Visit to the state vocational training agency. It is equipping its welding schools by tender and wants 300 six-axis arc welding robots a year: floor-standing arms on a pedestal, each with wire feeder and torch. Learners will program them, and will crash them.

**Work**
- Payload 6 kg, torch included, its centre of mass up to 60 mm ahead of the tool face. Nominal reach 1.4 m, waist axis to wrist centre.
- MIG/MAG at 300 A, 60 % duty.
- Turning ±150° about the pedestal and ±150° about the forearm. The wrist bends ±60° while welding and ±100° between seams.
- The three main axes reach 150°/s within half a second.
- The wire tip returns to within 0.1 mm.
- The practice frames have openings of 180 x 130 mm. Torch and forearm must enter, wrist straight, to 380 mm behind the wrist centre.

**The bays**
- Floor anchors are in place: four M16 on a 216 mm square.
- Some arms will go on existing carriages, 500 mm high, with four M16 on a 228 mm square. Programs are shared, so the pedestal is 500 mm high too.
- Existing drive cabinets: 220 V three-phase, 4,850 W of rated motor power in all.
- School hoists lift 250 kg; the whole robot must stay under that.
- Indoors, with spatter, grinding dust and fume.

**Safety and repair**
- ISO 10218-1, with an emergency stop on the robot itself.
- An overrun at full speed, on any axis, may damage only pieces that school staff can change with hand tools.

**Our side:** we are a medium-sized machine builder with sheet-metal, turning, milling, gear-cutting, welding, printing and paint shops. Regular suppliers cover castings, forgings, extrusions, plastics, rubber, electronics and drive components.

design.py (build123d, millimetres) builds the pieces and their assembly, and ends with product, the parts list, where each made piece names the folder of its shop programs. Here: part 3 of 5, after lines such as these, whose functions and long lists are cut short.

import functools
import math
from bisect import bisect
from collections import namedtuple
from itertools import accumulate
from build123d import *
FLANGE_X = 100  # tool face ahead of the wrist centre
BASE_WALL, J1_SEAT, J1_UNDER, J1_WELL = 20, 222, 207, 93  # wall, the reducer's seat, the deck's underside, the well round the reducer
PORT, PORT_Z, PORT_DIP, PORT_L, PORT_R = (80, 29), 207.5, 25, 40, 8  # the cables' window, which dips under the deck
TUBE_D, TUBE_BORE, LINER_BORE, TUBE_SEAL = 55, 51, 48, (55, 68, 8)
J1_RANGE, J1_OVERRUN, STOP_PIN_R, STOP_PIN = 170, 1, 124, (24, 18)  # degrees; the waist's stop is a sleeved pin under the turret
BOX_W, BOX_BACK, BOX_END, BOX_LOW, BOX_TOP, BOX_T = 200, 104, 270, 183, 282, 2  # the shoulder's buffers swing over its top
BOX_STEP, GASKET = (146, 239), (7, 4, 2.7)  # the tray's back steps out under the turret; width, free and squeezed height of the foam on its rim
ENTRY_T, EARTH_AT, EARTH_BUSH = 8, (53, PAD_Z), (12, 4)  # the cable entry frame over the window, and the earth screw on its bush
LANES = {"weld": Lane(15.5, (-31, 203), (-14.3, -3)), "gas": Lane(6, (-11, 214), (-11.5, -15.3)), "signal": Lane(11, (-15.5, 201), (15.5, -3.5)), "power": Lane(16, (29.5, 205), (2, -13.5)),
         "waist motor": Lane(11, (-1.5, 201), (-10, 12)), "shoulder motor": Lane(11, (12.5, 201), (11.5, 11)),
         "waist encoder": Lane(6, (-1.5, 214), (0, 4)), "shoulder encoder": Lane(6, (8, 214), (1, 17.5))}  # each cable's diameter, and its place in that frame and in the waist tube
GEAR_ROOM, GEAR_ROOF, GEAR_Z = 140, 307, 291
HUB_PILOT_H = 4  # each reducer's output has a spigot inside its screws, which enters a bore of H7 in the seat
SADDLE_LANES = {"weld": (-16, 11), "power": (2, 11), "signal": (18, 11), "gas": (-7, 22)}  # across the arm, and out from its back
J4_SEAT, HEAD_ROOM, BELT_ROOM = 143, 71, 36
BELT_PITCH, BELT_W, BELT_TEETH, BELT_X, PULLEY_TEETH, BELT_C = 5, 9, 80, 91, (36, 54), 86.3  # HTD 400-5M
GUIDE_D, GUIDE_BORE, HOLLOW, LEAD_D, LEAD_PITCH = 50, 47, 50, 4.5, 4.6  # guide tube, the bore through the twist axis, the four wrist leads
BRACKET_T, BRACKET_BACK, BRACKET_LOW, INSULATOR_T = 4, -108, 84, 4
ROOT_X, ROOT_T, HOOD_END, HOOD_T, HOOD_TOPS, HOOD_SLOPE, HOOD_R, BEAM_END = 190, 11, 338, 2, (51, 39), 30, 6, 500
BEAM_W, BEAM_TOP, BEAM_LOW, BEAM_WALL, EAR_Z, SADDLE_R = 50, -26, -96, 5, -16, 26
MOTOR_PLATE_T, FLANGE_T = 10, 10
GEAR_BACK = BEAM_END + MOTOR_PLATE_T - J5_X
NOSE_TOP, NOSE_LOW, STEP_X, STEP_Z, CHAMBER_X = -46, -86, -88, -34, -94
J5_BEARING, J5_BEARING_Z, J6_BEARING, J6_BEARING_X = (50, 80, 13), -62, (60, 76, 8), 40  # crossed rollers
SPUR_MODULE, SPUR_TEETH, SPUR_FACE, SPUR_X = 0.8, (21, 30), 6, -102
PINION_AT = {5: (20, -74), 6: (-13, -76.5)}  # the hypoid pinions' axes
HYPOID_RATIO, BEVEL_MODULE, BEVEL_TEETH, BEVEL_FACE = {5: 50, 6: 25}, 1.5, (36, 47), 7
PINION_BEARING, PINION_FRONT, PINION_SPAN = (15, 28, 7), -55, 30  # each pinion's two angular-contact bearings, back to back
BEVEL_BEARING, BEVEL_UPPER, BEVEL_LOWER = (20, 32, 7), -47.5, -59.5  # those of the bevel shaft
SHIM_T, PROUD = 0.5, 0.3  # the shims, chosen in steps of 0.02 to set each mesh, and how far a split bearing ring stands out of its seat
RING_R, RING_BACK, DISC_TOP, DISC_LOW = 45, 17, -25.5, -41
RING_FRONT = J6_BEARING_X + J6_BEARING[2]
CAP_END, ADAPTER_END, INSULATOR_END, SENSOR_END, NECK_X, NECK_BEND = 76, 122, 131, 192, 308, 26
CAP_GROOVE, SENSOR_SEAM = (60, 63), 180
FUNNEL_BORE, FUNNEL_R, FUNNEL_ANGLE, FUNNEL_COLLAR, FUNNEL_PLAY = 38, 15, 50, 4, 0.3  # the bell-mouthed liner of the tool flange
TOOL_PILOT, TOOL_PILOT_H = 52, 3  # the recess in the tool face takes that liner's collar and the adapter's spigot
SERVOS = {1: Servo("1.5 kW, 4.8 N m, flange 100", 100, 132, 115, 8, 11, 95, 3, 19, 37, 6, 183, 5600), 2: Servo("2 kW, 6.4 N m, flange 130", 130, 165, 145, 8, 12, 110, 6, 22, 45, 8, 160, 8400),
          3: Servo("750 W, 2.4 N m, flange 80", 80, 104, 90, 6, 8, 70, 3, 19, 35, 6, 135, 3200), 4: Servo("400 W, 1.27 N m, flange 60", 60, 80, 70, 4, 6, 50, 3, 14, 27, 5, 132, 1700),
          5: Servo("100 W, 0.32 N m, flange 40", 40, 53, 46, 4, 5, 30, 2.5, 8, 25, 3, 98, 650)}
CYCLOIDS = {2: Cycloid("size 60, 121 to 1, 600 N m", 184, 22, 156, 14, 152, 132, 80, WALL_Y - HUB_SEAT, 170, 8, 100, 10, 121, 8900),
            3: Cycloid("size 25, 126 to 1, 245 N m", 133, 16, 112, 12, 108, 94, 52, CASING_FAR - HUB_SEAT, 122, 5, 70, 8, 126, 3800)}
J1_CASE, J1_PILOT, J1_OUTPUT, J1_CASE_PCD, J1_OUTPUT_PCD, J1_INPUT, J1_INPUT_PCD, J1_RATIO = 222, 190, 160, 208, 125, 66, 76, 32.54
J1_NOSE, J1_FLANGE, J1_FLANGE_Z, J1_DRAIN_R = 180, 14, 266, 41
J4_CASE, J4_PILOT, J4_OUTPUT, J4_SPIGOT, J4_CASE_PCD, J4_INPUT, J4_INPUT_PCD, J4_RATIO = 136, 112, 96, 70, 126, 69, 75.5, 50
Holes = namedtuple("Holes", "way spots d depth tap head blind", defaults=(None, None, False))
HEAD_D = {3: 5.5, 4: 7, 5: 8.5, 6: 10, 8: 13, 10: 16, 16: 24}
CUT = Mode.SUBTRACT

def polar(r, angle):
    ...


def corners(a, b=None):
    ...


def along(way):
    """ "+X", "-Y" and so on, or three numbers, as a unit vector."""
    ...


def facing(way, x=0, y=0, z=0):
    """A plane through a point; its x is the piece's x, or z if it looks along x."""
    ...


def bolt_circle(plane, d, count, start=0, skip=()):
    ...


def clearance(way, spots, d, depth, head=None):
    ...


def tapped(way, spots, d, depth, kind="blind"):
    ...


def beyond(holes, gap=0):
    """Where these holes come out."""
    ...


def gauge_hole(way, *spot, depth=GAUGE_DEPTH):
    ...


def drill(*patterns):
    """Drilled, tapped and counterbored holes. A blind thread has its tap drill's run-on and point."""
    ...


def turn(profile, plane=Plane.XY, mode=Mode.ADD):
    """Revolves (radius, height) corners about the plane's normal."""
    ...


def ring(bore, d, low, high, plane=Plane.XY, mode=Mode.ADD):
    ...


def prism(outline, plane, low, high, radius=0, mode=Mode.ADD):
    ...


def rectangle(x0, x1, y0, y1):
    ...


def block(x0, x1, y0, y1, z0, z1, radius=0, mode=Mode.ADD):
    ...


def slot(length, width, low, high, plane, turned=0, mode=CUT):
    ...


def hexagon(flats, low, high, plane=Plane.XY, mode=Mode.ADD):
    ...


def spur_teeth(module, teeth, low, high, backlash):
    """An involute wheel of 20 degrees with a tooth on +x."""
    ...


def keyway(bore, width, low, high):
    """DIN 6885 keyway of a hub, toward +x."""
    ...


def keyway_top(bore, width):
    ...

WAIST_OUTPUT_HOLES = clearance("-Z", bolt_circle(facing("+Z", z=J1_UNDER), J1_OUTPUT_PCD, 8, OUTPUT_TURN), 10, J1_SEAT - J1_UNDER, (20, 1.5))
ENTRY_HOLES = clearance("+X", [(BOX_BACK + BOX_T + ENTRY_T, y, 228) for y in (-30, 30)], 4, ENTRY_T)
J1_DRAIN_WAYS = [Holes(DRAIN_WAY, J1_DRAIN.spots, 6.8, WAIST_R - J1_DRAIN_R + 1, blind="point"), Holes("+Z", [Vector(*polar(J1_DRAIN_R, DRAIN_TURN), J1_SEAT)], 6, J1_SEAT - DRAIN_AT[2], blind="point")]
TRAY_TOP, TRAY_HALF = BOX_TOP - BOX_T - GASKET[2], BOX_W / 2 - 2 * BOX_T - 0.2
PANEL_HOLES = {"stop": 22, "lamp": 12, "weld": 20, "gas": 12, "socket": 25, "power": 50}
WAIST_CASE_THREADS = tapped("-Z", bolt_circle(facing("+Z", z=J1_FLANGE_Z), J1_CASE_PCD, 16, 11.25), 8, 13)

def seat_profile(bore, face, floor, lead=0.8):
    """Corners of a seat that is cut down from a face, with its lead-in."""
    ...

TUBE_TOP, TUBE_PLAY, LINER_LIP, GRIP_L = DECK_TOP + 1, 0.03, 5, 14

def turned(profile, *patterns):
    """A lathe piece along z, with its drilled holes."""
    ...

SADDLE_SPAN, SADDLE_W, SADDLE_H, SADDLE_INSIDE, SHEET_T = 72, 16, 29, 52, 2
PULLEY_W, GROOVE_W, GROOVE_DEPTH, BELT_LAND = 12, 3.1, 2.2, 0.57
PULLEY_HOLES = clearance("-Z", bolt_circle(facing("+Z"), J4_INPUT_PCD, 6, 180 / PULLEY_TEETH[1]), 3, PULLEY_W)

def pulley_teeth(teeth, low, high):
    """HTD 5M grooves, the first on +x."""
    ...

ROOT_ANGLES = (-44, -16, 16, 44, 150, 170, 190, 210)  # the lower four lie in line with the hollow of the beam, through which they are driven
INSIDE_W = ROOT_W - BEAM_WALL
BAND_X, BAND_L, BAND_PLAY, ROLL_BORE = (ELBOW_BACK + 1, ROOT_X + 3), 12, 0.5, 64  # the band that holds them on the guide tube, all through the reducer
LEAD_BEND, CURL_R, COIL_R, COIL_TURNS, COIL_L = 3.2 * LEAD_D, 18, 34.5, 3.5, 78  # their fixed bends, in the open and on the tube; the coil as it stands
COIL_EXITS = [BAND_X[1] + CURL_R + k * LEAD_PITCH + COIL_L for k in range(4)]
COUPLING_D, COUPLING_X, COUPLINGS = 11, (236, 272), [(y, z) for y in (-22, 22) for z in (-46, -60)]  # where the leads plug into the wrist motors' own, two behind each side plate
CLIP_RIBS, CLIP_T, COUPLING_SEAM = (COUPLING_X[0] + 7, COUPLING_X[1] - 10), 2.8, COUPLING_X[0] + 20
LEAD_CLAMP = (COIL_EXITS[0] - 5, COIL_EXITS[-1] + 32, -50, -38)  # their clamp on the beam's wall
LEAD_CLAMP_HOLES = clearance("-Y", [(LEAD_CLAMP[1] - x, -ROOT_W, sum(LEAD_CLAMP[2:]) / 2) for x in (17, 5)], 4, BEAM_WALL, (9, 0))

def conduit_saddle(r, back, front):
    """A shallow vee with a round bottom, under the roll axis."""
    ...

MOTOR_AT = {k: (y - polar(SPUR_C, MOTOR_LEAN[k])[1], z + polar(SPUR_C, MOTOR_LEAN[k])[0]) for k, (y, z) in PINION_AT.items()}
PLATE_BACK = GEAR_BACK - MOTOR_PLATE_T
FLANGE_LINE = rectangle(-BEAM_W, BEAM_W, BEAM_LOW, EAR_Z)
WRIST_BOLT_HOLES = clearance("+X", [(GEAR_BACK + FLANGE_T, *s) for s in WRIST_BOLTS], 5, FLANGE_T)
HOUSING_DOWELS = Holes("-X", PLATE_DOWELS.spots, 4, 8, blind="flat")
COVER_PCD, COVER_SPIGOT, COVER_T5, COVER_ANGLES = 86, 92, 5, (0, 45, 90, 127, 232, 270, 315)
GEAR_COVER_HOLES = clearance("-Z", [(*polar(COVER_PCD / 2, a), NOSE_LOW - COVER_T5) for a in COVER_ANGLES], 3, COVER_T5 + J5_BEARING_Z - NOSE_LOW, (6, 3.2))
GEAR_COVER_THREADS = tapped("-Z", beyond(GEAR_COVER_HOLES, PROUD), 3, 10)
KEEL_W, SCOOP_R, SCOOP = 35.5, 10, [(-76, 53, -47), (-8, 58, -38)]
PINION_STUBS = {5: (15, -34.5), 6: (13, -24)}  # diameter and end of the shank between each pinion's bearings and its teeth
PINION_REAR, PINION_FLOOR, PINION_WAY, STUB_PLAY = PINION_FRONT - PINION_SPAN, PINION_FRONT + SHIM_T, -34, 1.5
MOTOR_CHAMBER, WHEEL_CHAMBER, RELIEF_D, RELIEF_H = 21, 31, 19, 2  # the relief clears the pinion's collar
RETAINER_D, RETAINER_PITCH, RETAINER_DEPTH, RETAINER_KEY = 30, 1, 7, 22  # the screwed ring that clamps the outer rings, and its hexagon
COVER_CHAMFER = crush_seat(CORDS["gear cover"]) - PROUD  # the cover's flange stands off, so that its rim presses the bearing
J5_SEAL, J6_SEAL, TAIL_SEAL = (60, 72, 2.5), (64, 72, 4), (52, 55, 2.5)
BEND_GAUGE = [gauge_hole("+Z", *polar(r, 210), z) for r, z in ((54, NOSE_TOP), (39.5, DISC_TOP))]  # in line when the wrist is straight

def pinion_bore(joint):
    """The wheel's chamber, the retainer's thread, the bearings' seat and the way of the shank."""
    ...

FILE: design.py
def make_gear_housing():
    seat, shoulder = J5_BEARING_Z + J5_BEARING[2], J5_BEARING_Z + PROUD
    with BuildPart() as housing:
        with BuildSketch(Plane.XY.offset(NOSE_LOW)):
            Circle(BEAM_W)
            Polygon(*rectangle(GEAR_BACK, 0, -BEAM_W, BEAM_W), align=None)
        extrude(amount=NOSE_TOP - NOSE_LOW)
        prism(FLANGE_LINE, Plane.YZ, GEAR_BACK, GEAR_BACK + FLANGE_T)
        block(GEAR_BACK, STEP_X, -BEAM_W, BEAM_W, NOSE_TOP, STEP_Z)
        with BuildSketch(Plane.XY.offset(BEAM_LOW)) as keel:  # round the pinions' bearings
            Polygon(*rectangle(GEAR_BACK + FLANGE_T, -BEAM_W - 1, -KEEL_W, KEEL_W), align=None)
            Polygon(*rectangle(GEAR_BACK, GEAR_BACK + FLANGE_T, -BEAM_W, BEAM_W), align=None)
            fillet([v for v in keel.vertices() if abs(abs(v.Y) - KEEL_W) < 0.01 and v.X < STEP_X], 3)
        extrude(amount=NOSE_LOW - BEAM_LOW)
        for side in (1, -1):  # the scoops along the top edges
            a, b = (Vector(x, side * y, z) for x, y, z in SCOOP)
            path = Plane(a, z_dir=b - a)
            with BuildSketch(Plane(a, x_dir=path.x_dir, z_dir=-path.y_dir)) as scoop:
                SlotCenterToCenter((b - a).length, 2 * SCOOP_R, rotation=90)
                split(bisect_by=Plane.YZ)
            revolve(scoop.sketch.moved(Location((b - a) / 2)), axis=Axis(a, b - a), mode=CUT)
        conduit_saddle(SADDLE_R, GEAR_BACK, GEAR_BACK + FLANGE_T + 1)
        turn([(0, NOSE_LOW), *seat_profile(COVER_SPIGOT, NOSE_LOW, shoulder, COVER_CHAMFER), *seat_profile(J5_BEARING[1], shoulder, seat, 0.5), (J5_SEAL[1] / 2, seat), (J5_SEAL[1] / 2, NOSE_TOP), (0, NOSE_TOP)], mode=CUT)
        for k, at in PINION_AT.items():
            ring(0, MOTOR_CHAMBER, GEAR_BACK, CHAMBER_X, facing("+X", 0, *MOTOR_AT[k]), CUT)
            turn(pinion_bore(k), facing("+X", 0, *at), CUT)
        drill(WRIST_BOLT_HOLES, HOUSING_DOWELS, GEAR_COVER_THREADS, BEND_GAUGE[0])
    return housing.part


GEAR_COVER = [(0, NOSE_LOW - COVER_T5), (BEAM_W - 3, NOSE_LOW - COVER_T5), (BEAM_W, NOSE_LOW - 1.5), (BEAM_W, NOSE_LOW - PROUD), (COVER_SPIGOT / 2 - 0.03, NOSE_LOW - PROUD), (COVER_SPIGOT / 2 - 0.03, J5_BEARING_Z - 0.6),
              (COVER_SPIGOT / 2 - 0.6, J5_BEARING_Z), (37.5, J5_BEARING_Z), (37.5, NOSE_LOW + 1), (0, NOSE_LOW + 1)]
WRIST_GREASE = tapped("-Z", [(0, 0, NOSE_LOW - COVER_T5)], 6, COVER_T5 + 1, "through")
COVER_SLOTS = [(y - (d + STUB_PLAY) / 2, y + (d + STUB_PLAY) / 2) for (y, _), (d, _) in zip(PINION_AT.values(), PINION_STUBS.values())]
COVER_SLOT_LOW = NOSE_LOW + 2


def make_gear_cover():
    """Shuts the wrist gears in, and its rim clamps the bend bearing's outer ring."""
    with BuildPart() as cover:
        turn(GEAR_COVER)
        for sides in COVER_SLOTS:
            block(-60, -10, *sides, COVER_SLOT_LOW, J5_BEARING_Z, mode=CUT)
        drill(GEAR_COVER_HOLES, WRIST_GREASE)
    return cover.part


SPUR_BACKLASH, SPUR_HUBS, SPUR_L = 0.06, (14.4, 19), (16.5, PINION_REAR - SPUR_X)
MOTOR_GEAR_X, MOTOR_GEAR_FACE, WHEEL_BORE = PLATE_BACK + 8, SPUR_FACE + 1.5, 12
MOTOR_GEAR_SET_SCREW = tapped("+Y", [(0, SPUR_HUBS[0] / 2, 4.5)], 3, 4, "through")  # it only keeps the gear from sliding along its key
Key = namedtuple("Key", "width length sunk")
WHEEL_KEY, BEVEL_KEY = Key(4, 12, 2.5), Key(5, 8, 3)  # DIN 6885, forms A and B


def make_motor_gear():
    with BuildPart() as gear:
        spur_teeth(SPUR_MODULE, SPUR_TEETH[0], SPUR_L[0] - MOTOR_GEAR_FACE, SPUR_L[0], SPUR_BACKLASH)
        ring(0, SPUR_HUBS[0], 0, SPUR_L[0])
        ring(0, SERVOS[5].shaft, 0, SPUR_L[0], mode=CUT)
        keyway(SERVOS[5].shaft, SERVOS[5].key, 0, SPUR_L[0])
        drill(MOTOR_GEAR_SET_SCREW)
    return gear.part


def make_pinion_wheel():
    """Its hub passes the nut's pull to the bearings' inner rings and their spacer."""
    with BuildPart() as wheel:
        spur_teeth(SPUR_MODULE, SPUR_TEETH[1], 0, SPUR_FACE, SPUR_BACKLASH)
        ring(0, SPUR_HUBS[1], 0, SPUR_L[1])
        ring(0, WHEEL_BORE, 0, SPUR_L[1], mode=CUT)
        keyway(WHEEL_BORE, WHEEL_KEY.width, 0, SPUR_L[1])
    return wheel.part


# Spacers are ground to the length of what parts the outer rings, so the nuts are pulled up hard and the bearings keep the preload that their maker ground in.
SLEEVE_L = PINION_SPAN - 2 * PINION_BEARING[2]
BEARING_SLEEVE = rectangle(12, PINION_BEARING[1] / 2 - 0.05, 0, SLEEVE_L)
PINION_SPACER = rectangle(PINION_BEARING[0] / 2 + 0.03, SPUR_HUBS[1] / 2, 0, SLEEVE_L)
BEVEL_SPACER = rectangle(BEVEL_BEARING[0] / 2 + 0.03, 11.7, BEVEL_LOWER + BEVEL_BEARING[2], BEVEL_UPPER)
RETAINER_L, RETAINER_THREAD = PINION_REAR - CHAMBER_X, RETAINER_DEPTH - 1.5 * RETAINER_PITCH
RETAINER = [(RETAINER_KEY / 2, 0), (RETAINER_D / 2 - 0.6, 0), (RETAINER_D / 2, 0.6), (RETAINER_D / 2, RETAINER_THREAD - 0.6), (RETAINER_D / 2 - 1.2, RETAINER_THREAD + 0.6), (RETAINER_D / 2 - 1.2, RETAINER_L), (RETAINER_KEY / 2, RETAINER_L)]


def make_bearing_sleeve():
    return turned(BEARING_SLEEVE)


def make_pinion_spacer():
    return turned(PINION_SPACER)


def make_bevel_spacer():
    return turned(BEVEL_SPACER)


def make_bearing_retainer():
    """Clamps a pinion's outer rings, sleeve and shim, and bears its thrust, 2000 N at peak."""
    with BuildPart() as retainer:
        turn([(0, 0), *RETAINER[1:-1], (0, RETAINER_L)])
        hexagon(RETAINER_KEY, 0, RETAINER_L, mode=CUT)
    return retainer.part


BEVEL_ROOM, BEVEL_TOP, HUB_TOP, HUB_END = 60, -28.5, DISC_LOW + 1.5, J5_BEARING_Z + 2  # below the hub's end the ring gear's spigot enters the bearing
DISC_HOLES = clearance("+Z", [(*polar(36.5, 180 + 52.5 * k), DISC_TOP) for k in range(-2, 3)], 4, DISC_TOP - DISC_LOW, (7.5, 4))
HUB_FLANGE_THREADS = tapped("+Z", beyond(DISC_HOLES), 4, DISC_LOW - NOSE_TOP - 0.5, "through")
HUB_THREADS = tapped("-Z", bolt_circle(facing("+Z", z=HUB_END), 41, 6, 30), 4, 9)
HUB_BORE = BEVEL_BEARING[1] - 0.012  # ground, M7
HUB_SHOULDER = (14, BEVEL_LOWER + BEVEL_BEARING[2], BEVEL_UPPER)  # parts the bevel bearings' outer rings


def seat_mouth(face, way):
    return [(HUB_BORE / 2 + 0.4, face), (HUB_BORE / 2, face + 0.4 * way)]


HUB_SEAL_LEAD = [(J5_SEAL[0] / 2, J5_BEARING_Z + J5_BEARING[2] + 0.9), (J5_SEAL[0] / 2 - 0.5, J5_BEARING_Z + J5_BEARING[2])]  # the lead-in by which the hub enters the bend seal's lip
WRIST_HUB = [(BEVEL_ROOM / 2 - 0.5, HUB_TOP), (BEVEL_ROOM / 2 - 0.02, HUB_TOP - 0.5), (BEVEL_ROOM / 2 - 0.02, DISC_LOW), (42.5, DISC_LOW), (42.5, NOSE_TOP + 0.5), (J5_SEAL[0] / 2, NOSE_TOP + 0.5),
             *HUB_SEAL_LEAD, (J5_BEARING[0] / 2, J5_BEARING_Z + J5_BEARING[2]), (J5_BEARING[0] / 2, HUB_END + 0.5), (J5_BEARING[0] / 2 - 0.5, HUB_END), *seat_mouth(HUB_END, 1),
             (HUB_BORE / 2, HUB_SHOULDER[1]), HUB_SHOULDER[:2], HUB_SHOULDER[::2], (HUB_BORE / 2, HUB_SHOULDER[2]), *seat_mouth(HUB_TOP, -1)[::-1]]
TWIST_CAP_PCD, TWIST_ROOM, TWIST_FLOOR, TAIL_BORE = 83, 73.4, 21, TAIL_SEAL[0] + 1
TWIST_CAP_THREADS = tapped("+X", bolt_circle(facing("+X", RING_FRONT - PROUD), TWIST_CAP_PCD, 6, 30), 3, 8)
WRIST_OUTLET = Holes("+Z", [Vector(28, 0, RING_R)], 5, RING_R - TWIST_ROOM / 2, "through", (10.5, 2.2))  # the old grease leaves here, at the far end of the gears


def make_wrist_hub():
    return turned(WRIST_HUB, HUB_FLANGE_THREADS, HUB_THREADS)


def make_wrist_housing():
    front, seal = RING_FRONT - PROUD, TWIST_FLOOR - TAIL_SEAL[2]  # the cap presses the bearing's split ring shut
    with BuildPart() as housing:
        with BuildSketch(Plane.XY.offset(DISC_LOW)):
            Circle(RING_R)
            Polygon(*rectangle(0, front, -RING_R, RING_R), align=None)
            Polygon(*rectangle(front, 60, -60, 60), align=None, mode=CUT)
        extrude(amount=DISC_TOP - DISC_LOW)
        with BuildSketch(Plane.YZ.offset(RING_BACK)):
            Circle(RING_R)
            Polygon(*rectangle(-RING_R, RING_R, DISC_LOW, 0), align=None)
            Polygon(*rectangle(-60, 60, -60, DISC_LOW), align=None, mode=CUT)
        extrude(amount=front - RING_BACK)
        ring(0, BEVEL_ROOM, DISC_LOW, BEVEL_TOP, mode=CUT)
        turn([(0, front), *seat_profile(J6_BEARING[1], front, J6_BEARING_X, 0.4), (TWIST_ROOM / 2, J6_BEARING_X), (TWIST_ROOM / 2, TWIST_FLOOR),
              *seat_profile(TAIL_SEAL[1], TWIST_FLOOR, seal, 0.3), (TAIL_BORE / 2, seal), (TAIL_BORE / 2, RING_BACK - 0.1), (0, RING_BACK - 0.1)], facing("+X"), CUT)
        drill(DISC_HOLES, TWIST_CAP_THREADS, WRIST_OUTLET, BEND_GAUGE[1])
    return housing.part


BEVEL_SEAT, NUT_THREAD, BEVEL_END, BEVEL_BACK, RING6_LOW, NUT_END = 17, 15, -30, -38, -71, -77.5
BEVEL_FIT, BEVEL_JOURNAL, BEVEL_COLLAR = BEVEL_SEAT + 0.03, BEVEL_BEARING[0] + 0.008, BEVEL_UPPER + BEVEL_BEARING[2]  # ground, for the press fits of the bevel pinion and the bearings
RING6_FIT = BEVEL_SEAT - 0.01  # ground, g5: the ring gear slides on its key by hand, and off again for another shim; the nut's 8 kN hold 19 N m on it, and the peak is 12
SHAFT_TIP, TIP_D, TIP_FLATS = NUT_END - 5, 12, 10  # a spanner holds the shaft here while the nut is turned, so that no tooth has to
BEVEL_SHAFT = [(0, BEVEL_END), (BEVEL_SEAT / 2 - 0.5, BEVEL_END), (BEVEL_FIT / 2, BEVEL_END - 0.5), (BEVEL_FIT / 2, BEVEL_BACK - SHIM_T), (11.7, BEVEL_BACK - SHIM_T), (11.7, BEVEL_COLLAR),
               (BEVEL_JOURNAL / 2, BEVEL_COLLAR), (BEVEL_JOURNAL / 2, BEVEL_LOWER + 0.9), (BEVEL_BEARING[0] / 2 - 0.4, BEVEL_LOWER + 0.5), (RING6_FIT / 2, BEVEL_LOWER + 0.5), (RING6_FIT / 2, RING6_LOW + 2),
               (BEVEL_SEAT / 2 - 0.5, RING6_LOW + 1.5), (NUT_THREAD / 2 - 0.8, RING6_LOW + 1.5), (NUT_THREAD / 2 - 0.8, RING6_LOW - 0.5), (NUT_THREAD / 2, RING6_LOW - 0.5),
               (NUT_THREAD / 2, NUT_END + 0.7), (NUT_THREAD / 2 - 0.7, NUT_END), (TIP_D / 2, NUT_END), (TIP_D / 2, SHAFT_TIP + 0.5), (TIP_D / 2 - 0.5, SHAFT_TIP), (0, SHAFT_TIP)]
SHAFT_KEYS = (BEVEL_BACK + BEVEL_KEY.length / 2, RING6_LOW + 5)  # the middle of each key


def make_bevel_shaft():
    with BuildPart() as shaft:
        turn(BEVEL_SHAFT)
        for z in SHAFT_KEYS:
            slot(BEVEL_KEY.length + BEVEL_KEY.width, BEVEL_KEY.width, BEVEL_SEAT / 2 - BEVEL_KEY.sunk, BEVEL_SEAT, facing("+X", z=z))
        for side in (1, -1):
            block(-TIP_D, TIP_D, *sorted((side * TIP_FLATS / 2, side * TIP_D)), SHAFT_TIP, NUT_END, mode=CUT)
    return shaft.part


TWIST_SEAT, TOOL_D, TOOL_PCD = 55, 70, 60
TWIST_FIT = TWIST_SEAT + 0.06  # ground, for the bevel wheel's press fit
TAIL_R, TAIL_END = TAIL_SEAL[0] / 2, RING_BACK + 0.2  # the tail is ground, and runs in the seal that shuts the bevel gears off from the torch cable
WHEEL_SHOULDER, TWIST_THREAD, TWIST_PITCH = 34.5, J6_BEARING[0], 1  # the bevel wheel's shim lies on a shoulder, and the bearing has a nut of its own
TWIST_RELIEF = (TWIST_THREAD - 1.6, J6_BEARING_X - 1.2, J6_BEARING_X + 0.8)
FUNNEL_END = FLANGE_X - TOOL_PILOT_H
FUNNEL_SEAT = FUNNEL_END - FUNNEL_COLLAR - FUNNEL_PLAY
TOOL_FLANGE = [(HOLLOW / 2 + 0.3, TAIL_END), (TAIL_R - 0.3, TAIL_END), (TAIL_R, TAIL_END + 0.8), (TAIL_R, 23), (TWIST_FIT / 2 - 0.5, 24), (TWIST_FIT / 2, 25.5),
               (TWIST_FIT / 2, WHEEL_SHOULDER), (TWIST_THREAD / 2 - 0.6, WHEEL_SHOULDER), (TWIST_THREAD / 2, WHEEL_SHOULDER + 0.6), (TWIST_THREAD / 2, TWIST_RELIEF[1]),
               (TWIST_RELIEF[0] / 2, TWIST_RELIEF[1]), (TWIST_RELIEF[0] / 2, TWIST_RELIEF[2]), (J6_BEARING[0] / 2, TWIST_RELIEF[2]),
               (J6_BEARING[0] / 2, RING_FRONT), (J6_SEAL[0] / 2 - 0.5, RING_FRONT), (J6_SEAL[0] / 2, RING_FRONT + 1.5), (J6_SEAL[0] / 2, CAP_END + 1), (TOOL_D / 2 - 0.5, CAP_END + 1), (TOOL_D / 2, CAP_END + 1.5),
               (TOOL_D / 2, FLANGE_X - 0.7), (TOOL_D / 2 - 0.7, FLANGE_X), *seat_profile(TOOL_PILOT, FLANGE_X, FUNNEL_SEAT, 0.7), *seat_profile(HOLLOW, FUNNEL_SEAT, TAIL_END + 0.3, 0.4)]
TOOL_THREADS = tapped("+Z", bolt_circle(facing("+Z", z=FLANGE_X), TOOL_PCD, 6, 30), 4, 10)
TOOL_DOWEL = Holes("+Z", [Vector(TOOL_PCD / 2, 0, FLANGE_X)], 4, 7, blind="flat")
TWIST_FLAT, TWIST_FLAT_X, TWIST_FLAT_W = TWIST_SEAT / 2 - 1, 31.5, 4  # two sunk flats for the bevel wheel's set screws, which need no exact clocking
TWIST_GAUGE = [gauge_hole("+Y", 0, r, x, depth=3) for r, x in ((38.5, 66), (TOOL_D / 2, 83))]  # in line at the twist's zero


def make_tool_flange():
    with BuildPart() as flange:
        turn(TOOL_FLANGE)
        for side in (1, -1):
            block(-12, 12, *sorted((side * TWIST_FLAT, side * TWIST_SEAT)), TWIST_FLAT_X - TWIST_FLAT_W / 2, TWIST_FLAT_X + TWIST_FLAT_W / 2, mode=CUT)
        drill(TOOL_THREADS, TOOL_DOWEL, TWIST_GAUGE[1])
    return flange.part


FUNNEL_LIP, FUNNEL_THROAT = (FUNNEL_BORE / 2 + FUNNEL_R - polar(FUNNEL_R, FUNNEL_ANGLE)[0], RING_BACK), (FUNNEL_BORE / 2, RING_BACK + polar(FUNNEL_R, FUNNEL_ANGLE)[1])
FUNNEL_BODY, FUNNEL_RIM = (HOLLOW - FUNNEL_PLAY) / 2, (TOOL_PILOT - FUNNEL_PLAY) / 2
CABLE_FUNNEL = [FUNNEL_LIP, (FUNNEL_BODY, RING_BACK), (FUNNEL_BODY, FUNNEL_END - FUNNEL_COLLAR), (FUNNEL_RIM, FUNNEL_END - FUNNEL_COLLAR), (FUNNEL_RIM, FUNNEL_END - 0.3), (FUNNEL_RIM - 0.3, FUNNEL_END),
                *seat_profile(FUNNEL_BORE, FUNNEL_END, FUNNEL_THROAT[1], 0.5)]


def make_cable_funnel():
    """Its bell mouth keeps the torch cable off the edges of wrist housing and flange. It slides in from the tool face, and the adapter shuts its collar in."""
    with BuildPart() as funnel:
        with BuildSketch(Plane.XZ):
            with BuildLine():
                Polyline(*CABLE_FUNNEL)
                TangentArc(FUNNEL_THROAT, FUNNEL_LIP, tangent=(0, -1))
            make_face()
        revolve(axis=Axis.Z)
    return funnel.part


TWIST_NUT_D, TWIST_NUT_BACK, TWIST_NUT_NOSE = 70, WHEEL_SHOULDER + 0.5, 66.5
TWIST_NUT = [(TWIST_THREAD / 2, TWIST_NUT_BACK), (TWIST_NUT_D / 2, TWIST_NUT_BACK), (TWIST_NUT_D / 2, J6_BEARING_X - 0.6), (TWIST_NUT_NOSE / 2, J6_BEARING_X - 0.6), (TWIST_NUT_NOSE / 2, J6_BEARING_X), (TWIST_THREAD / 2, J6_BEARING_X)]
TWIST_NUT_HOLES = Holes("-Z", bolt_circle(facing("+Z", z=TWIST_NUT_BACK), (TWIST_THREAD + TWIST_NUT_D) / 2, 4), 2.5, 2.5, blind="point")  # for a pin spanner


def make_twist_nut():
    """At 80 N m it clamps the twist bearing's inner ring to the flange's shoulder with 8 kN; the bend's peak torque would lift 3."""
    return turned(TWIST_NUT, TWIST_NUT_HOLES)


CAP_OUTSIDE, CAP_GROOVE_D = 77, 75
TWIST_CAP = [(35, RING_FRONT), (RING_R, RING_FRONT), (RING_R, RING_FRONT + 3.3), (RING_R - 0.7, RING_FRONT + 4), (CAP_OUTSIDE / 2, RING_FRONT + 4),
             (CAP_OUTSIDE / 2, CAP_GROOVE[0]), (CAP_GROOVE_D / 2, CAP_GROOVE[0]), (CAP_GROOVE_D / 2, CAP_GROOVE[1]), (CAP_OUTSIDE / 2, CAP_GROOVE[1]), (CAP_OUTSIDE / 2, CAP_END - 0.7), (CAP_OUTSIDE / 2 - 0.7, CAP_END), (J6_SEAL[1] / 2, CAP_END),
             (J6_SEAL[1] / 2, CAP_END - J6_SEAL[2]), (33, CAP_END - J6_SEAL[2]), (33, RING_FRONT + 2), (35, RING_FRONT + 2)]
TWIST_CAP_HOLES = clearance("+Z", bolt_circle(facing("+Z", z=RING_FRONT + 4), TWIST_CAP_PCD, 6, 30), 3, 4)


def make_twist_cap():
    return turned(TWIST_CAP, TWIST_CAP_HOLES, TWIST_GAUGE[0])


TORCH_BORE, SENSOR_PCD, TORCH_PILOT, TORCH_PILOT_H, BUSH_D = 30, 48, 38, 3, 6  # the insulator has a spigot on each face, and the screws' bushes pass through it
CORE_D, SLIP_RING_D, SLIP_RING_X = 14, 33, (FLANGE_X - 3, ADAPTER_END - 5)  # the torch cable's core, and the slip ring on it that takes the sensor's pair over the twist axis
TORCH_ADAPTER = [(TOOL_PILOT / 2 - 0.5, FUNNEL_END), (TOOL_PILOT / 2 - 0.02, FUNNEL_END + 0.5), (TOOL_PILOT / 2 - 0.02, FLANGE_X), (TOOL_D / 2, FLANGE_X), (TOOL_D / 2, ADAPTER_END - 0.7),
                 (TOOL_D / 2 - 0.7, ADAPTER_END), *seat_profile(TORCH_PILOT, ADAPTER_END, ADAPTER_END - TORCH_PILOT_H, 0.5), (TORCH_BORE / 2, ADAPTER_END - TORCH_PILOT_H),
                 (TORCH_BORE / 2, SLIP_RING_X[1]), *seat_profile(SLIP_RING_D + 0.1, *SLIP_RING_X, 0.5)[::-1]]
SLIP_RING_THREAD = tapped((*polar(1, 60), 0), [(*polar(TOOL_D / 2, 60), sum(SLIP_RING_X) / 2)], 6, (TOOL_D - SLIP_RING_D) / 2, "through")
ADAPTER_HOLES = clearance("+Z", bolt_circle(facing("+Z", z=ADAPTER_END), TOOL_PCD, 6, 30), 4, ADAPTER_END - FLANGE_X, (7.5, 10))
ADAPTER_THREADS = tapped("+Z", bolt_circle(facing("+Z", z=ADAPTER_END), SENSOR_PCD, 3), 4, 9)
ADAPTER_DOWEL = Holes("-Z", TOOL_DOWEL.spots, 4, 6, blind="flat")
TORCH_DOWEL = Holes("+Z", [Vector(*polar(SENSOR_PCD / 2, 60), ADAPTER_END)], 4, 6, blind="flat")  # lets the torch on in one way only
SPIGOT_R, SPIGOT_H = TORCH_PILOT / 2 - 0.02, TORCH_PILOT_H - 0.5
TORCH_INSULATOR = [(TORCH_BORE / 2, ADAPTER_END - SPIGOT_H), (SPIGOT_R, ADAPTER_END - SPIGOT_H), (SPIGOT_R, ADAPTER_END), (34, ADAPTER_END),
                   (34, INSULATOR_END), (SPIGOT_R, INSULATOR_END), (SPIGOT_R, INSULATOR_END + SPIGOT_H), (TORCH_BORE / 2, INSULATOR_END + SPIGOT_H)]
INSULATOR_HOLES = Holes("+Z", bolt_circle(facing("+Z", z=INSULATOR_END), SENSOR_PCD, 3), BUSH_D + 0.2, INSULATOR_END - ADAPTER_END)
INSULATOR_DOWEL = Holes("-Z", TORCH_DOWEL.spots, 4, INSULATOR_END - ADAPTER_END)


def make_torch_adapter():
    return turned(TORCH_ADAPTER, ADAPTER_HOLES, ADAPTER_THREADS, ADAPTER_DOWEL, TORCH_DOWEL, SLIP_RING_THREAD)


def make_torch_insulator():
    return turned(TORCH_INSULATOR, INSULATOR_HOLES, INSULATOR_DOWEL)


# ======== Bought parts
@functools.cache
def screw(kind, d, length):
    """ISO 4762 cap, ISO 7380 button, ISO 10642 countersunk and ISO 4026 set screws."""
    r, tip = d / 2, [(0, -length), (d * 0.39, -length), (d / 2, 0.12 * d - length)]
    top, key, head = {"ISO4762": (d, 0.8 * d, [(r, 0), (HEAD_D[d] / 2, 0), (HEAD_D[d] / 2, 0.9 * d), (HEAD_D[d] / 2 - 0.1 * d, d)]),
                      "ISO7380": (0.55 * d, 0.62 * d, [(r, 0), (0.95 * d, 0), (0.95 * d, 0.08 * d), (0.8 * d, 0.32 * d), (0.42 * d, 0.55 * d)]),
                      "ISO10642": (0, 0.62 * d, [(r, -0.62 * d), (1.12 * d, 0)]), "ISO4026": (0, 0.5 * d, [(r, 0)])}[kind]
    with BuildPart() as piece:
        turn([*tip, *head, (0, top)])
        hexagon(key, top - 0.45 * d, top, mode=CUT)
    return piece.part


def pin(d, length):
    return turned([(0, 0), (d / 2 - 0.3, 0), (d / 2, 0.5), (d / 2, length - 0.5), (d / 2 - 0.3, length), (0, length)])


def nut(d, flats, height):
    with BuildPart() as piece:
        hexagon(flats, 0, height)
        ring(0, d, 0, height, mode=CUT)
    return piece.part


SHIMS = {"Pinion": (20, PINION_BEARING[1]), "Bend": (J5_BEARING[0], 62), "Shaft": (BEVEL_SEAT, 24), "Twist": (TWIST_SEAT, 64)}  # one for each gear of the three right-angle pairs


def shim(bore, d):
    return turned(rectangle(bore / 2 + 0.05, d / 2 - 0.05, 0, SHIM_T))


def o_ring(bore, cord):
    with BuildPart() as piece:
        Torus((bore + cord) / 2, cord / 2)
    return piece.part


def clinch_nut():
    return turned([(2, -0.9), (2.7, -0.9), (2.7, 0), (3.95, 0), (3.95, 2), (2, 2)])


def parallel_key(size, square_ends=False):
    with BuildPart() as key:
        if square_ends:
            prism(corners(size.length, size.width), Plane.XY, 0, size.width)
        else:
            slot(size.length, size.width, 0, size.width, Plane.XY, mode=Mode.ADD)
    return key.part


def lip_seal(bore, d, width):
    lip, back = bore / 2, d / 2
    return turned([(lip, 0.2 * width), (lip + 0.8, 0), (back, 0), (back, width), (back - 0.8, width), (back - 0.8, 0.3 * width), (lip + 1.2, 0.3 * width), (lip + 1.2, 0.8 * width), (lip, 0.8 * width)])


def thin_seal(bore, d, width, spread=0.15, lip=0.4):
    """A PTFE jacket on a spring, which spreads its two lips further than shaft and bore let them."""
    inner, outer = bore / 2 - spread, d / 2 + spread
    return turned([(bore / 2 + 0.05, 0), (d / 2 - 0.05, 0), (outer, width - 0.5), (outer, width), (outer - lip, width), (d / 2 - lip, 0.8), (bore / 2 + lip, 0.8), (inner + lip, width), (inner, width), (inner, width - 0.5)])


def ball_bearing(bore, d, width):
    """Inner ring, and outer ring with the balls, which stand back from its faces."""
    split, land = bore / 2 + 0.16 * (d - bore), d / 2 - 0.18 * (d - bore)
    return (turned(rectangle(bore / 2, split, 0, width)),
            turned([(split + 0.1, 1), (land, 1), (land, 0), (d / 2 - 0.3, 0), (d / 2, 0.3), (d / 2, width - 0.3), (d / 2 - 0.3, width), (land, width), (land, width - 1), (split + 0.1, width - 1)]))


def crossed_roller(bore, d, width):
    """Inner ring, with the row of rollers as a ridge, and outer ring."""
    p, c, h = (bore + d) / 4 - 0.3, width / 2, 0.26 * width
    return (turned([(bore / 2, 0), (p - 0.25, 0), (p - 0.25, c - h), (p, c - h), (p + h, c), (p, c + h), (p - 0.25, c + h), (p - 0.25, width), (bore / 2, width)]),
            turned([(p + 0.25, 0), (d / 2 - 0.3, 0), (d / 2, 0.3), (d / 2, width - 0.3), (d / 2 - 0.3, width), (p + 0.25, width), (p + 0.25, c + h), (p + 0.25 + h, c), (p + 0.25, c - h)]))


def motor_holes(size, count=4):
    s = SERVOS[size]
    return clearance("-Z", bolt_circle(facing("+Z", z=-s.flange), s.pcd, count, 45), s.screw, s.flange)


def servo(size):
    """Stator, rotor, brake and encoder of an AC servo: the flange lies on z = 0, the shaft points along z, the plugs along x."""
    s = SERVOS[size]
    half, tail, bore, side_plugs = s.width / 2, 0.4 * s.shaft, 0.28 * s.width, size < 5
    shield, stack, brake_end = -s.flange - 6, -0.58 * s.length, -0.79 * s.length
    reach = (s.pcd - HEAD_D[s.screw] - 1) / math.sqrt(2) - half
    octagon = [(sx * a, sy * b) for sx, sy in ((1, 1), (-1, 1), (-1, -1), (1, -1)) for a, b in [(half, reach), (reach, half)][::sx * sy]]
    with BuildPart() as stator:
        prism(corners(s.width), Plane.XY, -s.flange, 0)
        ring(0, s.diagonal, -s.flange, 0, mode=Mode.INTERSECT)
        prism(octagon, Plane.XY, stack, -s.flange)
        ring(0, s.pilot - 0.02, 0, s.pilot_h)
        turn([(0, s.pilot_h), (s.shaft / 2 + 0.05, s.pilot_h), (s.shaft / 2 + 0.05, shield), (bore, shield), (bore, stack), (0, stack)], mode=CUT)
        drill(motor_holes(size))
    disc, code = (stack + brake_end) / 2, brake_end - 0.08 * s.length
    with BuildPart() as rotor:
        turn([(0, s.shaft_l), (s.shaft / 2 - 0.5, s.shaft_l), (s.shaft / 2 - 0.005, s.shaft_l - 0.5), (s.shaft / 2 - 0.005, shield - 0.05), (s.shaft / 2 + 2, shield - 0.05), (s.shaft / 2 + 2, shield - 3), (bore - 0.5, shield - 3),
              (bore - 0.5, stack + 3), (tail + 2, stack + 3), (tail + 2, stack + 0.05), (tail, stack + 0.05), (tail, disc + 1.5), (bore, disc + 1.5), (bore, disc - 1.5), (tail, disc - 1.5), (tail, code), (0.8 * bore, code), (0.8 * bore, code - 1), (0, code - 1)])
        slot(s.shaft_l - s.pilot_h - 6, s.key - 0.02, 0, keyway_top(s.shaft, s.key) - 0.3, facing("+X", z=(s.shaft_l + s.pilot_h) / 2), mode=Mode.ADD)
    with BuildPart() as brake:
        prism(octagon, Plane.XY, brake_end, stack)
        ring(0, 2 * tail + 0.1, brake_end, stack, mode=CUT)
        ring(0, 2 * bore + 2, disc - 1.8, disc + 1.8, mode=CUT)
        if side_plugs:
            block(half, half + 13, -9, 9, -0.68 * s.length - 9, -0.68 * s.length + 9, 2)
    with BuildPart() as encoder:
        turn([(0, -s.length), (0.4 * s.width - 2, -s.length), (0.4 * s.width, 2 - s.length), (0.4 * s.width, brake_end), (bore, brake_end), (bore, 4 - s.length), (0, 4 - s.length)])
        if side_plugs:
            block(0.4 * s.width - 2, 0.4 * s.width + 12, -6, 6, -0.9 * s.length - 6, -0.9 * s.length + 6, 2)
        else:
            block(-4, 4, -12, 12, -s.length - 6, -s.length, 2)
    return stator.part, rotor.part, brake.part, encoder.part


def main_bearings(r, places, gap=0):
    """The rows of balls or rollers that carry a reducer's output or input, as ridges, one at each place."""
    return [corner for z in places for corner in ((r + gap, z - 3), (r + gap + 3, z), (r + gap, z + 3))]


WAIST_OUTPUT_THREADS = tapped("-Z", beyond(WAIST_OUTPUT_HOLES), 10, 19)
WAIST_CASE_HOLES = clearance("-Z", [s - Vector(0, 0, J1_FLANGE) for s in WAIST_CASE_THREADS.spots], 8, J1_FLANGE)
WAIST_INPUT_THREADS = tapped("+Z", bolt_circle(facing("+Z", z=GEAR_Z), J1_INPUT_PCD, 6), 4, 12)


def waist_reducer():
    """Case, output and input shaft of the hollow cycloidal reducer. Its bearings are rated for a tilting moment of 1764 N m; the shoulder's limited peak and the arm's weight give 1150."""
    r, top, rows, way, crank = J1_OUTPUT / 2 - 0.02, GEAR_Z - 5, (J1_SEAT + 12, GEAR_Z - 14), TUBE_D / 2 + 1, J1_INPUT_PCD / 2 + 6
    flange = [(J1_PILOT / 2 - 0.02, J1_FLANGE_Z), (J1_CASE / 2, J1_FLANGE_Z), (J1_CASE / 2, J1_FLANGE_Z - J1_FLANGE), (J1_NOSE / 2, J1_FLANGE_Z - J1_FLANGE)]
    case = [(r + 0.1, J1_SEAT + 6), *main_bearings(r, rows, 0.1), (r + 0.1, top), (J1_PILOT / 2 - 0.02, top), *flange, (J1_NOSE / 2, J1_SEAT + 6)]
    output = [(way, J1_SEAT), (r, J1_SEAT), *main_bearings(r, rows), (r, top - 1), (crank + 0.1, top - 1), *main_bearings(crank + 0.1, [J1_SEAT + 36])[::-1], (crank + 0.1, J1_SEAT + 28), (way, J1_SEAT + 28)]
    shaft = [(way, J1_SEAT + 28.5), (crank, J1_SEAT + 28.5), *main_bearings(crank, [J1_SEAT + 36]), (crank, GEAR_Z), (J1_INPUT / 2 - 0.01, GEAR_Z), (J1_INPUT / 2 - 0.01, GEAR_Z + 8), (way, GEAR_Z + 8)]
    return turned(case, WAIST_CASE_HOLES), turned(output, WAIST_OUTPUT_THREADS, J1_DRAIN_WAYS[1]._replace(way="-Z", depth=28)), turned(shaft, WAIST_INPUT_THREADS)

CASE_HOLES = {k: clearance("-Z", bolt_circle(facing("+Z", z=-c.flange), c.case_pcd, 12), c.case_screw, c.flange) for k, c in CYCLOIDS.items()}
OUTPUT_THREADS = {k: tapped("-Z", bolt_circle(facing("+Z", z=-c.reach), c.output_pcd, 8, 22.5), c.output_screw, 2.2 * c.output_screw) for k, c in CYCLOIDS.items()}
SPIGOT_ENDS = {k: 0.5 - HUB_PILOT_H - c.reach for k, c in CYCLOIDS.items()}
OUTLET_THREADS = {k: tapped("-Z", [(0, 0, end)], 8, -end - 16, "through") for k, end in SPIGOT_ENDS.items()}  # the old grease leaves here, when it has passed the discs


def cycloid(joint):
    """Case, output and input gear of a cycloidal reducer: the case's flange bears on z = 0, the motor stands toward z."""
    c, s = CYCLOIDS[joint], SERVOS[joint]
    r, hub, rows, nose = c.output / 2 - 0.02, s.shaft / 2 + 7, (14 - c.reach, c.pilot_h - 6), 7 - c.reach
    case = [(r + 0.1, nose), *main_bearings(r, rows, 0.1), (r + 0.1, c.pilot_h), (c.pilot / 2 - 0.02, c.pilot_h), (c.pilot / 2 - 0.02, 0), (c.d / 2, 0), (c.d / 2, -c.flange), (c.nose / 2, -c.flange), (c.nose / 2, nose)]
    spigot = [(0, SPIGOT_ENDS[joint]), (c.spigot / 2 - 0.01, SPIGOT_ENDS[joint]), (c.spigot / 2 - 0.01, -c.reach)]
    output = [*spigot, (r, -c.reach), *main_bearings(r, rows), (r, c.pilot_h), (s.pilot / 2 - 3, c.pilot_h), (s.pilot / 2 - 3, 22), (hub + 0.1, 22), (hub + 0.1, -16), (0, -16)]
    with BuildPart() as gear:
        turn([(0, -15.9), (hub, -15.9), (hub, 32), (s.shaft / 2, 32), (s.shaft / 2, 40 - s.shaft_l), (0, 40 - s.shaft_l)])
        keyway(s.shaft, s.key, 40 - s.shaft_l, 32)
    return turned(case, CASE_HOLES[joint]), turned(output, OUTPUT_THREADS[joint], OUTLET_THREADS[joint]), gear.part


ROLL_CASE_HOLES = clearance("-Z", bolt_circle(facing("+Z", z=-18), J4_CASE_PCD, 12, 15), 4, 18)
ROLL_OUTPUT_THREADS = tapped("+Z", [(*polar(40, a), ROOT_X - J4_SEAT) for a in ROOT_ANGLES], 5, 12)
ROLL_INPUT_Z = BELT_X + PULLEY_W / 2 - J4_SEAT
ROLL_INPUT_THREADS = tapped("-Z", [(s.X, s.Y, ROLL_INPUT_Z) for s in PULLEY_HOLES.spots], 3, 10)


def roll_reducer():
    """Circular spline with the crossed rollers' outer ring, flexspline with the output, and the hollow wave generator."""
    r, face, back = J4_OUTPUT / 2, ROOT_X - J4_SEAT, ROLL_INPUT_Z
    case = [(42.1, -36), *main_bearings(42.1, [-28]), (42.1, -20), (r + 0.1, -20), *main_bearings(r, [24], 0.1), (r + 0.1, 36), (J4_PILOT / 2 - 0.02, 36), (J4_PILOT / 2 - 0.02, 0), (J4_CASE / 2, 0), (J4_CASE / 2, -18), (J4_PILOT / 2, -18), (J4_PILOT / 2, -36)]
    output = [(ROLL_BORE / 2, back - 15), (32.8, back - 15), (32.8, 12), (r - 1, 12), (r - 1, -18), (r, -18), *main_bearings(r, [24]), (r, face), (J4_SPIGOT / 2 - 0.02, face), (J4_SPIGOT / 2 - 0.02, face + 3), (ROLL_BORE / 2, face + 3)]
    wave = [(33, back - 6), (J4_INPUT / 2 - 0.01, back - 6), (J4_INPUT / 2 - 0.01, back), (42, back), *main_bearings(42, [-28]), (42, -17), (r - 1.1, -17), (r - 1.1, -5), (37, -5), (37, 8), (33, 8)]
    return turned(case, ROLL_CASE_HOLES), turned(output, ROLL_OUTPUT_THREADS), turned(wave, ROLL_INPUT_THREADS)


BELT_RADII = [n * BELT_PITCH / (2 * math.pi) for n in PULLEY_TEETH]
BELT_SLANT = math.asin((BELT_RADII[0] - BELT_RADII[1]) / BELT_C)
BELT_RUN, BELT_WRAP = BELT_C * math.cos(BELT_SLANT), BELT_RADII[1] * (math.pi - 2 * BELT_SLANT)
PULLEY_TURNS = [math.degrees(math.pi / 2 - BELT_SLANT + BELT_PITCH / 2 / BELT_RADII[0]), math.degrees(math.pi / 2 - BELT_SLANT - (BELT_PITCH / 2 - BELT_RUN) / BELT_RADII[1])]


def belt_point(s, h):
    """The point s along the belt, clockwise from the top of the motor's pulley, and h outside its pitch line."""
    (r1, r2), a = BELT_RADII, BELT_SLANT
    if s < BELT_RUN:
        return (r1 + h) * math.sin(a) + s * math.cos(a), (r1 + h) * math.cos(a) - s * math.sin(a)
    if (s := s - BELT_RUN) < BELT_WRAP:
        return BELT_C + (r2 + h) * math.cos(math.pi / 2 - a - s / r2), (r2 + h) * math.sin(math.pi / 2 - a - s / r2)
    if (s := s - BELT_WRAP) < BELT_RUN:
        return BELT_C + (r2 + h) * math.sin(a) - s * math.cos(a), -(r2 + h) * math.cos(a) - s * math.sin(a)
    t = a - math.pi / 2 - (s - BELT_RUN) / r1
    return (r1 + h) * math.cos(t), (r1 + h) * math.sin(t)


def belt():
    tooth = [(-1.5, 0), (-1.3, 1.1), (-0.55, 1.9), (0.55, 1.9), (1.3, 1.1), (1.5, 0)]
    inside = [belt_point((k + 0.5) * BELT_PITCH + u, -BELT_LAND - depth) for k in range(BELT_TEETH) for u, depth in tooth]
    a, b = belt_point(0, 1.2), belt_point(BELT_RUN, 1.2)
    with BuildPart() as piece:
        with BuildLine(Plane.XY.offset(-BELT_W / 2)) as back:
            Line(a, b)
            ThreePointArc(b, (BELT_C + BELT_RADII[1] + 1.2, 0), (b[0], -b[1]))
            Line((b[0], -b[1]), (a[0], -a[1]))
            ThreePointArc((a[0], -a[1]), (-BELT_RADII[0] - 1.2, 0), a)
        extrude(Face(back.wire(), [Wire.make_polygon([(x, y, -BELT_W / 2) for x, y in inside])]), amount=BELT_W, dir=(0, 0, 1))
    return piece.part


MOTOR_PULLEY_THREAD = tapped("+X", [(15, 0, -10.5)], 4, 7, "through")


def motor_pulley():
    with BuildPart() as pulley:
        pulley_teeth(PULLEY_TEETH[0], -5.5, 5.5)
        turn([(0, -14), (15, -14), (15, -7), (31.5, -7), (31.5, -5.5), (0, -5.5)])
        ring(0, 63, 5.5, 7)
        ring(0, SERVOS[4].shaft, -14, 7, mode=CUT)
        keyway(SERVOS[4].shaft, SERVOS[4].key, -14, 7)
        drill(MOTOR_PULLEY_THREAD)
    return pulley.part


HYPOID_HEADS = {5: (10, -32, -20), 6: (9, -22, -12.5)}  # diameter, heel and toe of each pinion
RING_WEB, RING_SPIGOT = J5_BEARING_Z - 5, HUB_END - 0.5
BEND_RING_HOLES = clearance("-Z", [(s.X, s.Y, RING_WEB) for s in HUB_THREADS.spots], 4, RING_SPIGOT - RING_WEB, (7.5, 4.1))
PINION_THREAD, PINION_TAIL, WHEEL_KEY_X = 10, SPUR_X - 6.5, SPUR_X + SPUR_L[1] / 2


def hypoid_pinion(joint):
    """From its tail: thread, the wheel's keyed seat, journal, collar, shank and head. At peak torque the head gives 0.04."""
    (d, heel, toe), (stub, end), journal, thread = HYPOID_HEADS[joint], PINION_STUBS[joint], PINION_BEARING[0] / 2, PINION_THREAD / 2
    with BuildPart() as pinion:
        turn([(0, PINION_TAIL), (thread - 0.6, PINION_TAIL), (thread, PINION_TAIL + 0.6), (thread, SPUR_X + 1), (WHEEL_BORE / 2 - 0.005, SPUR_X + 1.5), (WHEEL_BORE / 2 - 0.005, PINION_REAR + 0.5),
              (journal - 0.4, PINION_REAR + 0.5), (journal, PINION_REAR + 1), (journal, PINION_FRONT), (RELIEF_D / 2 - 0.5, PINION_FRONT), (RELIEF_D / 2 - 0.5, PINION_FRONT + 1.5), (stub / 2, PINION_FRONT + RELIEF_H + 0.5),
              (stub / 2, end), (d / 2, heel), (d / 2, toe - 0.5), (d / 2 - 0.5, toe), (0, toe)])
        slot(WHEEL_KEY.length, WHEEL_KEY.width, WHEEL_BORE / 2 - WHEEL_KEY.sunk, WHEEL_BORE, facing("+X", z=WHEEL_KEY_X))
        hexagon(4, PINION_TAIL, PINION_TAIL + 4, mode=CUT)  # to hold it while the nut is tightened
    return pinion.part


def bend_ring_gear():
    """Through its shim it clamps the bend bearing's inner ring, and nothing else."""
    top, teeth, spigot = J5_BEARING_Z - SHIM_T, PINION_AT[5][1] + HYPOID_HEADS[5][0] / 2 + 0.1, J5_BEARING[0] / 2 - 0.01
    return turned([(14, RING_SPIGOT), (spigot, RING_SPIGOT), (spigot, top), (36, top), (36, teeth), (28, teeth), (27, RING_WEB), (14, RING_WEB)], BEND_RING_HOLES)


def twist_ring_gear():
    top, teeth = BEVEL_LOWER - SHIM_T, PINION_AT[6][1] + HYPOID_HEADS[6][0] / 2 + 0.1
    with BuildPart() as gear:
        turn([(BEVEL_SEAT / 2, top), (13.3, top), (13.3, RING_WEB - 0.4), (24, RING_WEB - 0.4), (24, teeth), (17, teeth), (16, RING6_LOW), (BEVEL_SEAT / 2, RING6_LOW)])
        keyway(BEVEL_SEAT, BEVEL_KEY.width, RING6_LOW, top)
    return gear.part


BEVEL_BACKLASH = 0.02  # off each gear's teeth: 4 minutes of arc at the flange, 0.05 at the wire


def bevel_teeth(teeth, mate, back, back_r):
    """A straight bevel gear with its apex at the origin and its back toward z; a gap lies on +x. The flanks are involutes on the back cone."""
    m, cone, pressure = BEVEL_MODULE, math.atan2(teeth, mate), math.radians(20)
    pitch, out = Vector(m * teeth / 2, 0, m * mate / 2), Vector(math.cos(cone), 0, -math.sin(cone))
    toe, tip, root, unrolled = 1 - BEVEL_FACE / pitch.length, pitch + out * m, pitch - out * 1.3 * m, pitch.X / math.cos(cone)
    involute = lambda a: math.tan(a) - a

    def flank(height, side):
        half_gap = (math.pi * m / 2 + BEVEL_BACKLASH) / (2 * unrolled) + involute(math.acos(unrolled * math.cos(pressure) / (unrolled + height))) - involute(pressure)
        point = (pitch + out * height).rotate(Axis.Z, side * math.degrees(half_gap) / math.cos(cone))
        return point * (pitch.dot(pitch) / point.dot(pitch))

    heights = [m * k for k in (-1.25, -0.8, -0.4, 0, 0.4, 0.8, 1.3)]
    gap = [flank(h, 1) for h in heights] + [flank(h, -1) for h in heights[::-1]]
    turn([(0, root.Z * toe), (root.X * toe, root.Z * toe), (tip.X * toe, tip.Z * toe), (tip.X, tip.Z), (root.X, root.Z), (back_r, root.Z + 0.5), (back_r, back), (0, back)])
    cutter = Solid.make_loft([Wire.make_polygon([p * f for p in gap]) for f in (toe - 0.03, 1.03)], ruled=True)
    add([cutter.rotate(Axis.Z, 360 * k / teeth) for k in range(teeth)], mode=CUT)


def bevel_pinion():
    with BuildPart() as gear:
        bevel_teeth(*BEVEL_TEETH, -BEVEL_BACK, 24)
        ring(0, BEVEL_SEAT, 0, 50, mode=CUT)
        keyway(BEVEL_SEAT, BEVEL_KEY.width, 0, 50)
    return gear.part


WHEEL_HUB_R = 32
BEVEL_WHEEL_THREADS = [tapped(way, [along(way) * WHEEL_HUB_R + Vector(0, 0, TWIST_FLAT_X)], 3, WHEEL_HUB_R - TWIST_SEAT / 2, "through") for way in ("+Y", "-Y")]


def bevel_wheel():
    with BuildPart() as gear:
        bevel_teeth(*BEVEL_TEETH[::-1], WHEEL_SHOULDER - SHIM_T, WHEEL_HUB_R)
        ring(0, TWIST_SEAT, 0, 50, mode=CUT)
        drill(*BEVEL_WHEEL_THREADS)
    return gear.part


def panel_part(name, head, tail, sheet=BOX_T):
    """A part for a round hole in a panel whose face is z = 0: the corners of its head, and its body behind."""
    r = PANEL_HOLES[name] / 2
    return turned([(0, -tail), (r - 1.5, -tail), (r - 1.5, -sheet - 8), (r, -sheet - 8), (r, 0), *head])


def panel_nut(name):
    return nut(PANEL_HOLES[name], PANEL_HOLES[name] + 5, 4)


def stop_button():
    return panel_part("stop", [(14, 0), (14, 4), (10, 4), (10, 8), (17, 8), (17, 12), (13, 15), (0, 16)], 42)


def lamp():
    return panel_part("lamp", [(9, 0), (9, 3), (7, 6), (0, 7)], 24)


def weld_socket():
    return panel_part("weld", [(14, 0), (14, 6), (12, 8), (6.5, 8), (6.5, -8), (0, -8)], 26)


def gas_union():
    return panel_part("gas", [(9, 0), (9, 5), (6, 5), (6, 10), (3, 10), (3, -10), (0, -10)], 22)


def harness_socket(name):
    r = PANEL_HOLES[name] / 2
    return panel_part(name, [(r + 3.5, 0), (r + 3.5, 3), (r, 3), (r, 12), (r - 2, 12), (r - 2, 2), (0, 2)], 30)


def entry_frame():
    """Its inserts grip each cable."""
    face = BOX_BACK + BOX_T
    with BuildPart() as frame:
        prism(rectangle(-PORT[0] / 2 - 5, PORT[0] / 2 + 5, BOX_LOW + 4.5, BOX_STEP[1] - 5), Plane.YZ, face, face + ENTRY_T, 3)
        drill(ENTRY_HOLES, *(Holes("-X", [(face, *lane.entry)], lane.d + 0.1, ENTRY_T) for lane in LANES.values()))
    return frame.part


def harness_grip():
    """Squeezed into the top of the waist tube: the cables twist below it, along their loop, and not at the motors' plugs."""
    r = LINER_BORE / 2 + 0.2
    profile = [(0, TUBE_TOP - GRIP_L), (r - 1, TUBE_TOP - GRIP_L), (r, TUBE_TOP - GRIP_L + 2), (r, TUBE_TOP), (TUBE_D / 2, TUBE_TOP), (TUBE_D / 2, TUBE_TOP + 2), (0, TUBE_TOP + 2)]
    return turned(profile, *(Holes("+Z", [(*lane.tube, TUBE_TOP + 2)], lane.d + 0.1, GRIP_L + 2) for lane in LANES.values()))


def saddle_insert():
    """The saddle squeezes it by 1 onto the cables."""
    with BuildPart() as insert:
        prism(rectangle(-SADDLE_INSIDE / 2, SADDLE_INSIDE / 2, 0, SADDLE_H - SHEET_T + 1), Plane.YZ, -SADDLE_W / 2 + 1, SADDLE_W / 2 - 1, SHEET_T + 1)
        drill(*(Holes("+X", [(SADDLE_W / 2, -y, z)], LANES[name].d + 0.1, SADDLE_W) for name, (y, z) in SADDLE_LANES.items()))
    return insert.part


LEAD_CLAMP_THREADS = tapped("-Y", beyond(LEAD_CLAMP_HOLES), 4, 8)


def lead_clamp():
    with BuildPart() as clamp:
        block(*LEAD_CLAMP[:2], -INSIDE_W, 6 - COIL_R, *LEAD_CLAMP[2:], 2)
        slot(4 * LEAD_PITCH, LEAD_D, *LEAD_CLAMP[2:], facing("+Z", sum(COIL_EXITS) / 4, -COIL_R))
        drill(LEAD_CLAMP_THREADS)
    return clamp.part


def lead_coupling():
    """Plug and socket, mated; each is moulded onto its lead. The leads meet at the seam, where the pins are not drawn"""
    (back, front), r, seam, bore = COUPLING_X, COUPLING_D / 2, COUPLING_SEAM, LEAD_D / 2 + 0.05
    return turned([(bore, back), (r - 2, back), (r, back + 4), (r, seam - 0.5), (r - 0.5, seam), (r, seam + 0.5), (r, front - 4), (r - 2, front), (bore, front)])


def box_gasket():
    outer = rectangle(BOX_STEP[0] - 2, BOX_END, -TRAY_HALF - BOX_T, TRAY_HALF + BOX_T)
    roof, inner = BOX_TOP - BOX_T, [(x + GASKET[0] * sx, y + GASKET[0] * sy) for (x, y), (sx, sy) in zip(outer, rectangle(1, -1, 1, -1))]
    with BuildPart() as gasket:
        prism(outer, Plane.XY, roof - GASKET[1], roof)
        prism(inner, Plane.XY, roof - GASKET[1], roof, mode=CUT)
    return gasket.part


TOOTHED = {4: (4.3, 8, 0.5), 6: (6.4, 11, 0.7)}  # bore, diameter and pressed height; their teeth, which cut through the coat, are not drawn


def toothed_washer(d):
    return turned(rectangle(TOOTHED[d][0] / 2, TOOTHED[d][1] / 2, 0, TOOTHED[d][2]))


TERMINAL_T, TERMINAL_L = 0.8, 15


def ring_terminal():
    with BuildPart() as terminal:
        ring(0, 12, 0, TERMINAL_T)
        block(0, TERMINAL_L - 4, -1.7, 1.7, 0, TERMINAL_T)
        ring(0, 4, TERMINAL_L - 4.8, TERMINAL_L, facing("+X", z=2.05))
        ring(0, 6.4, 0, TERMINAL_T, mode=CUT)
    return terminal.part


def capped_socket():
    return panel_part("socket", [(19, 0), (19, 7), (17.5, 9), (0, 9)], 16, BRACKET_T)


def stop_pin():
    """A steel pin with a collar, in a polyurethane sleeve."""
    with BuildPart() as piece:
        turn([(0, -13), (5.3, -13), (6, -12.3), (6, 0), (STOP_PIN[0] / 2, 0), (STOP_PIN[0] / 2, STOP_PIN[1] - 1), (STOP_PIN[0] / 2 - 1, STOP_PIN[1]), (0, STOP_PIN[1])])
        hexagon(8, STOP_PIN[1] - 6, STOP_PIN[1], mode=CUT)
    return piece.part
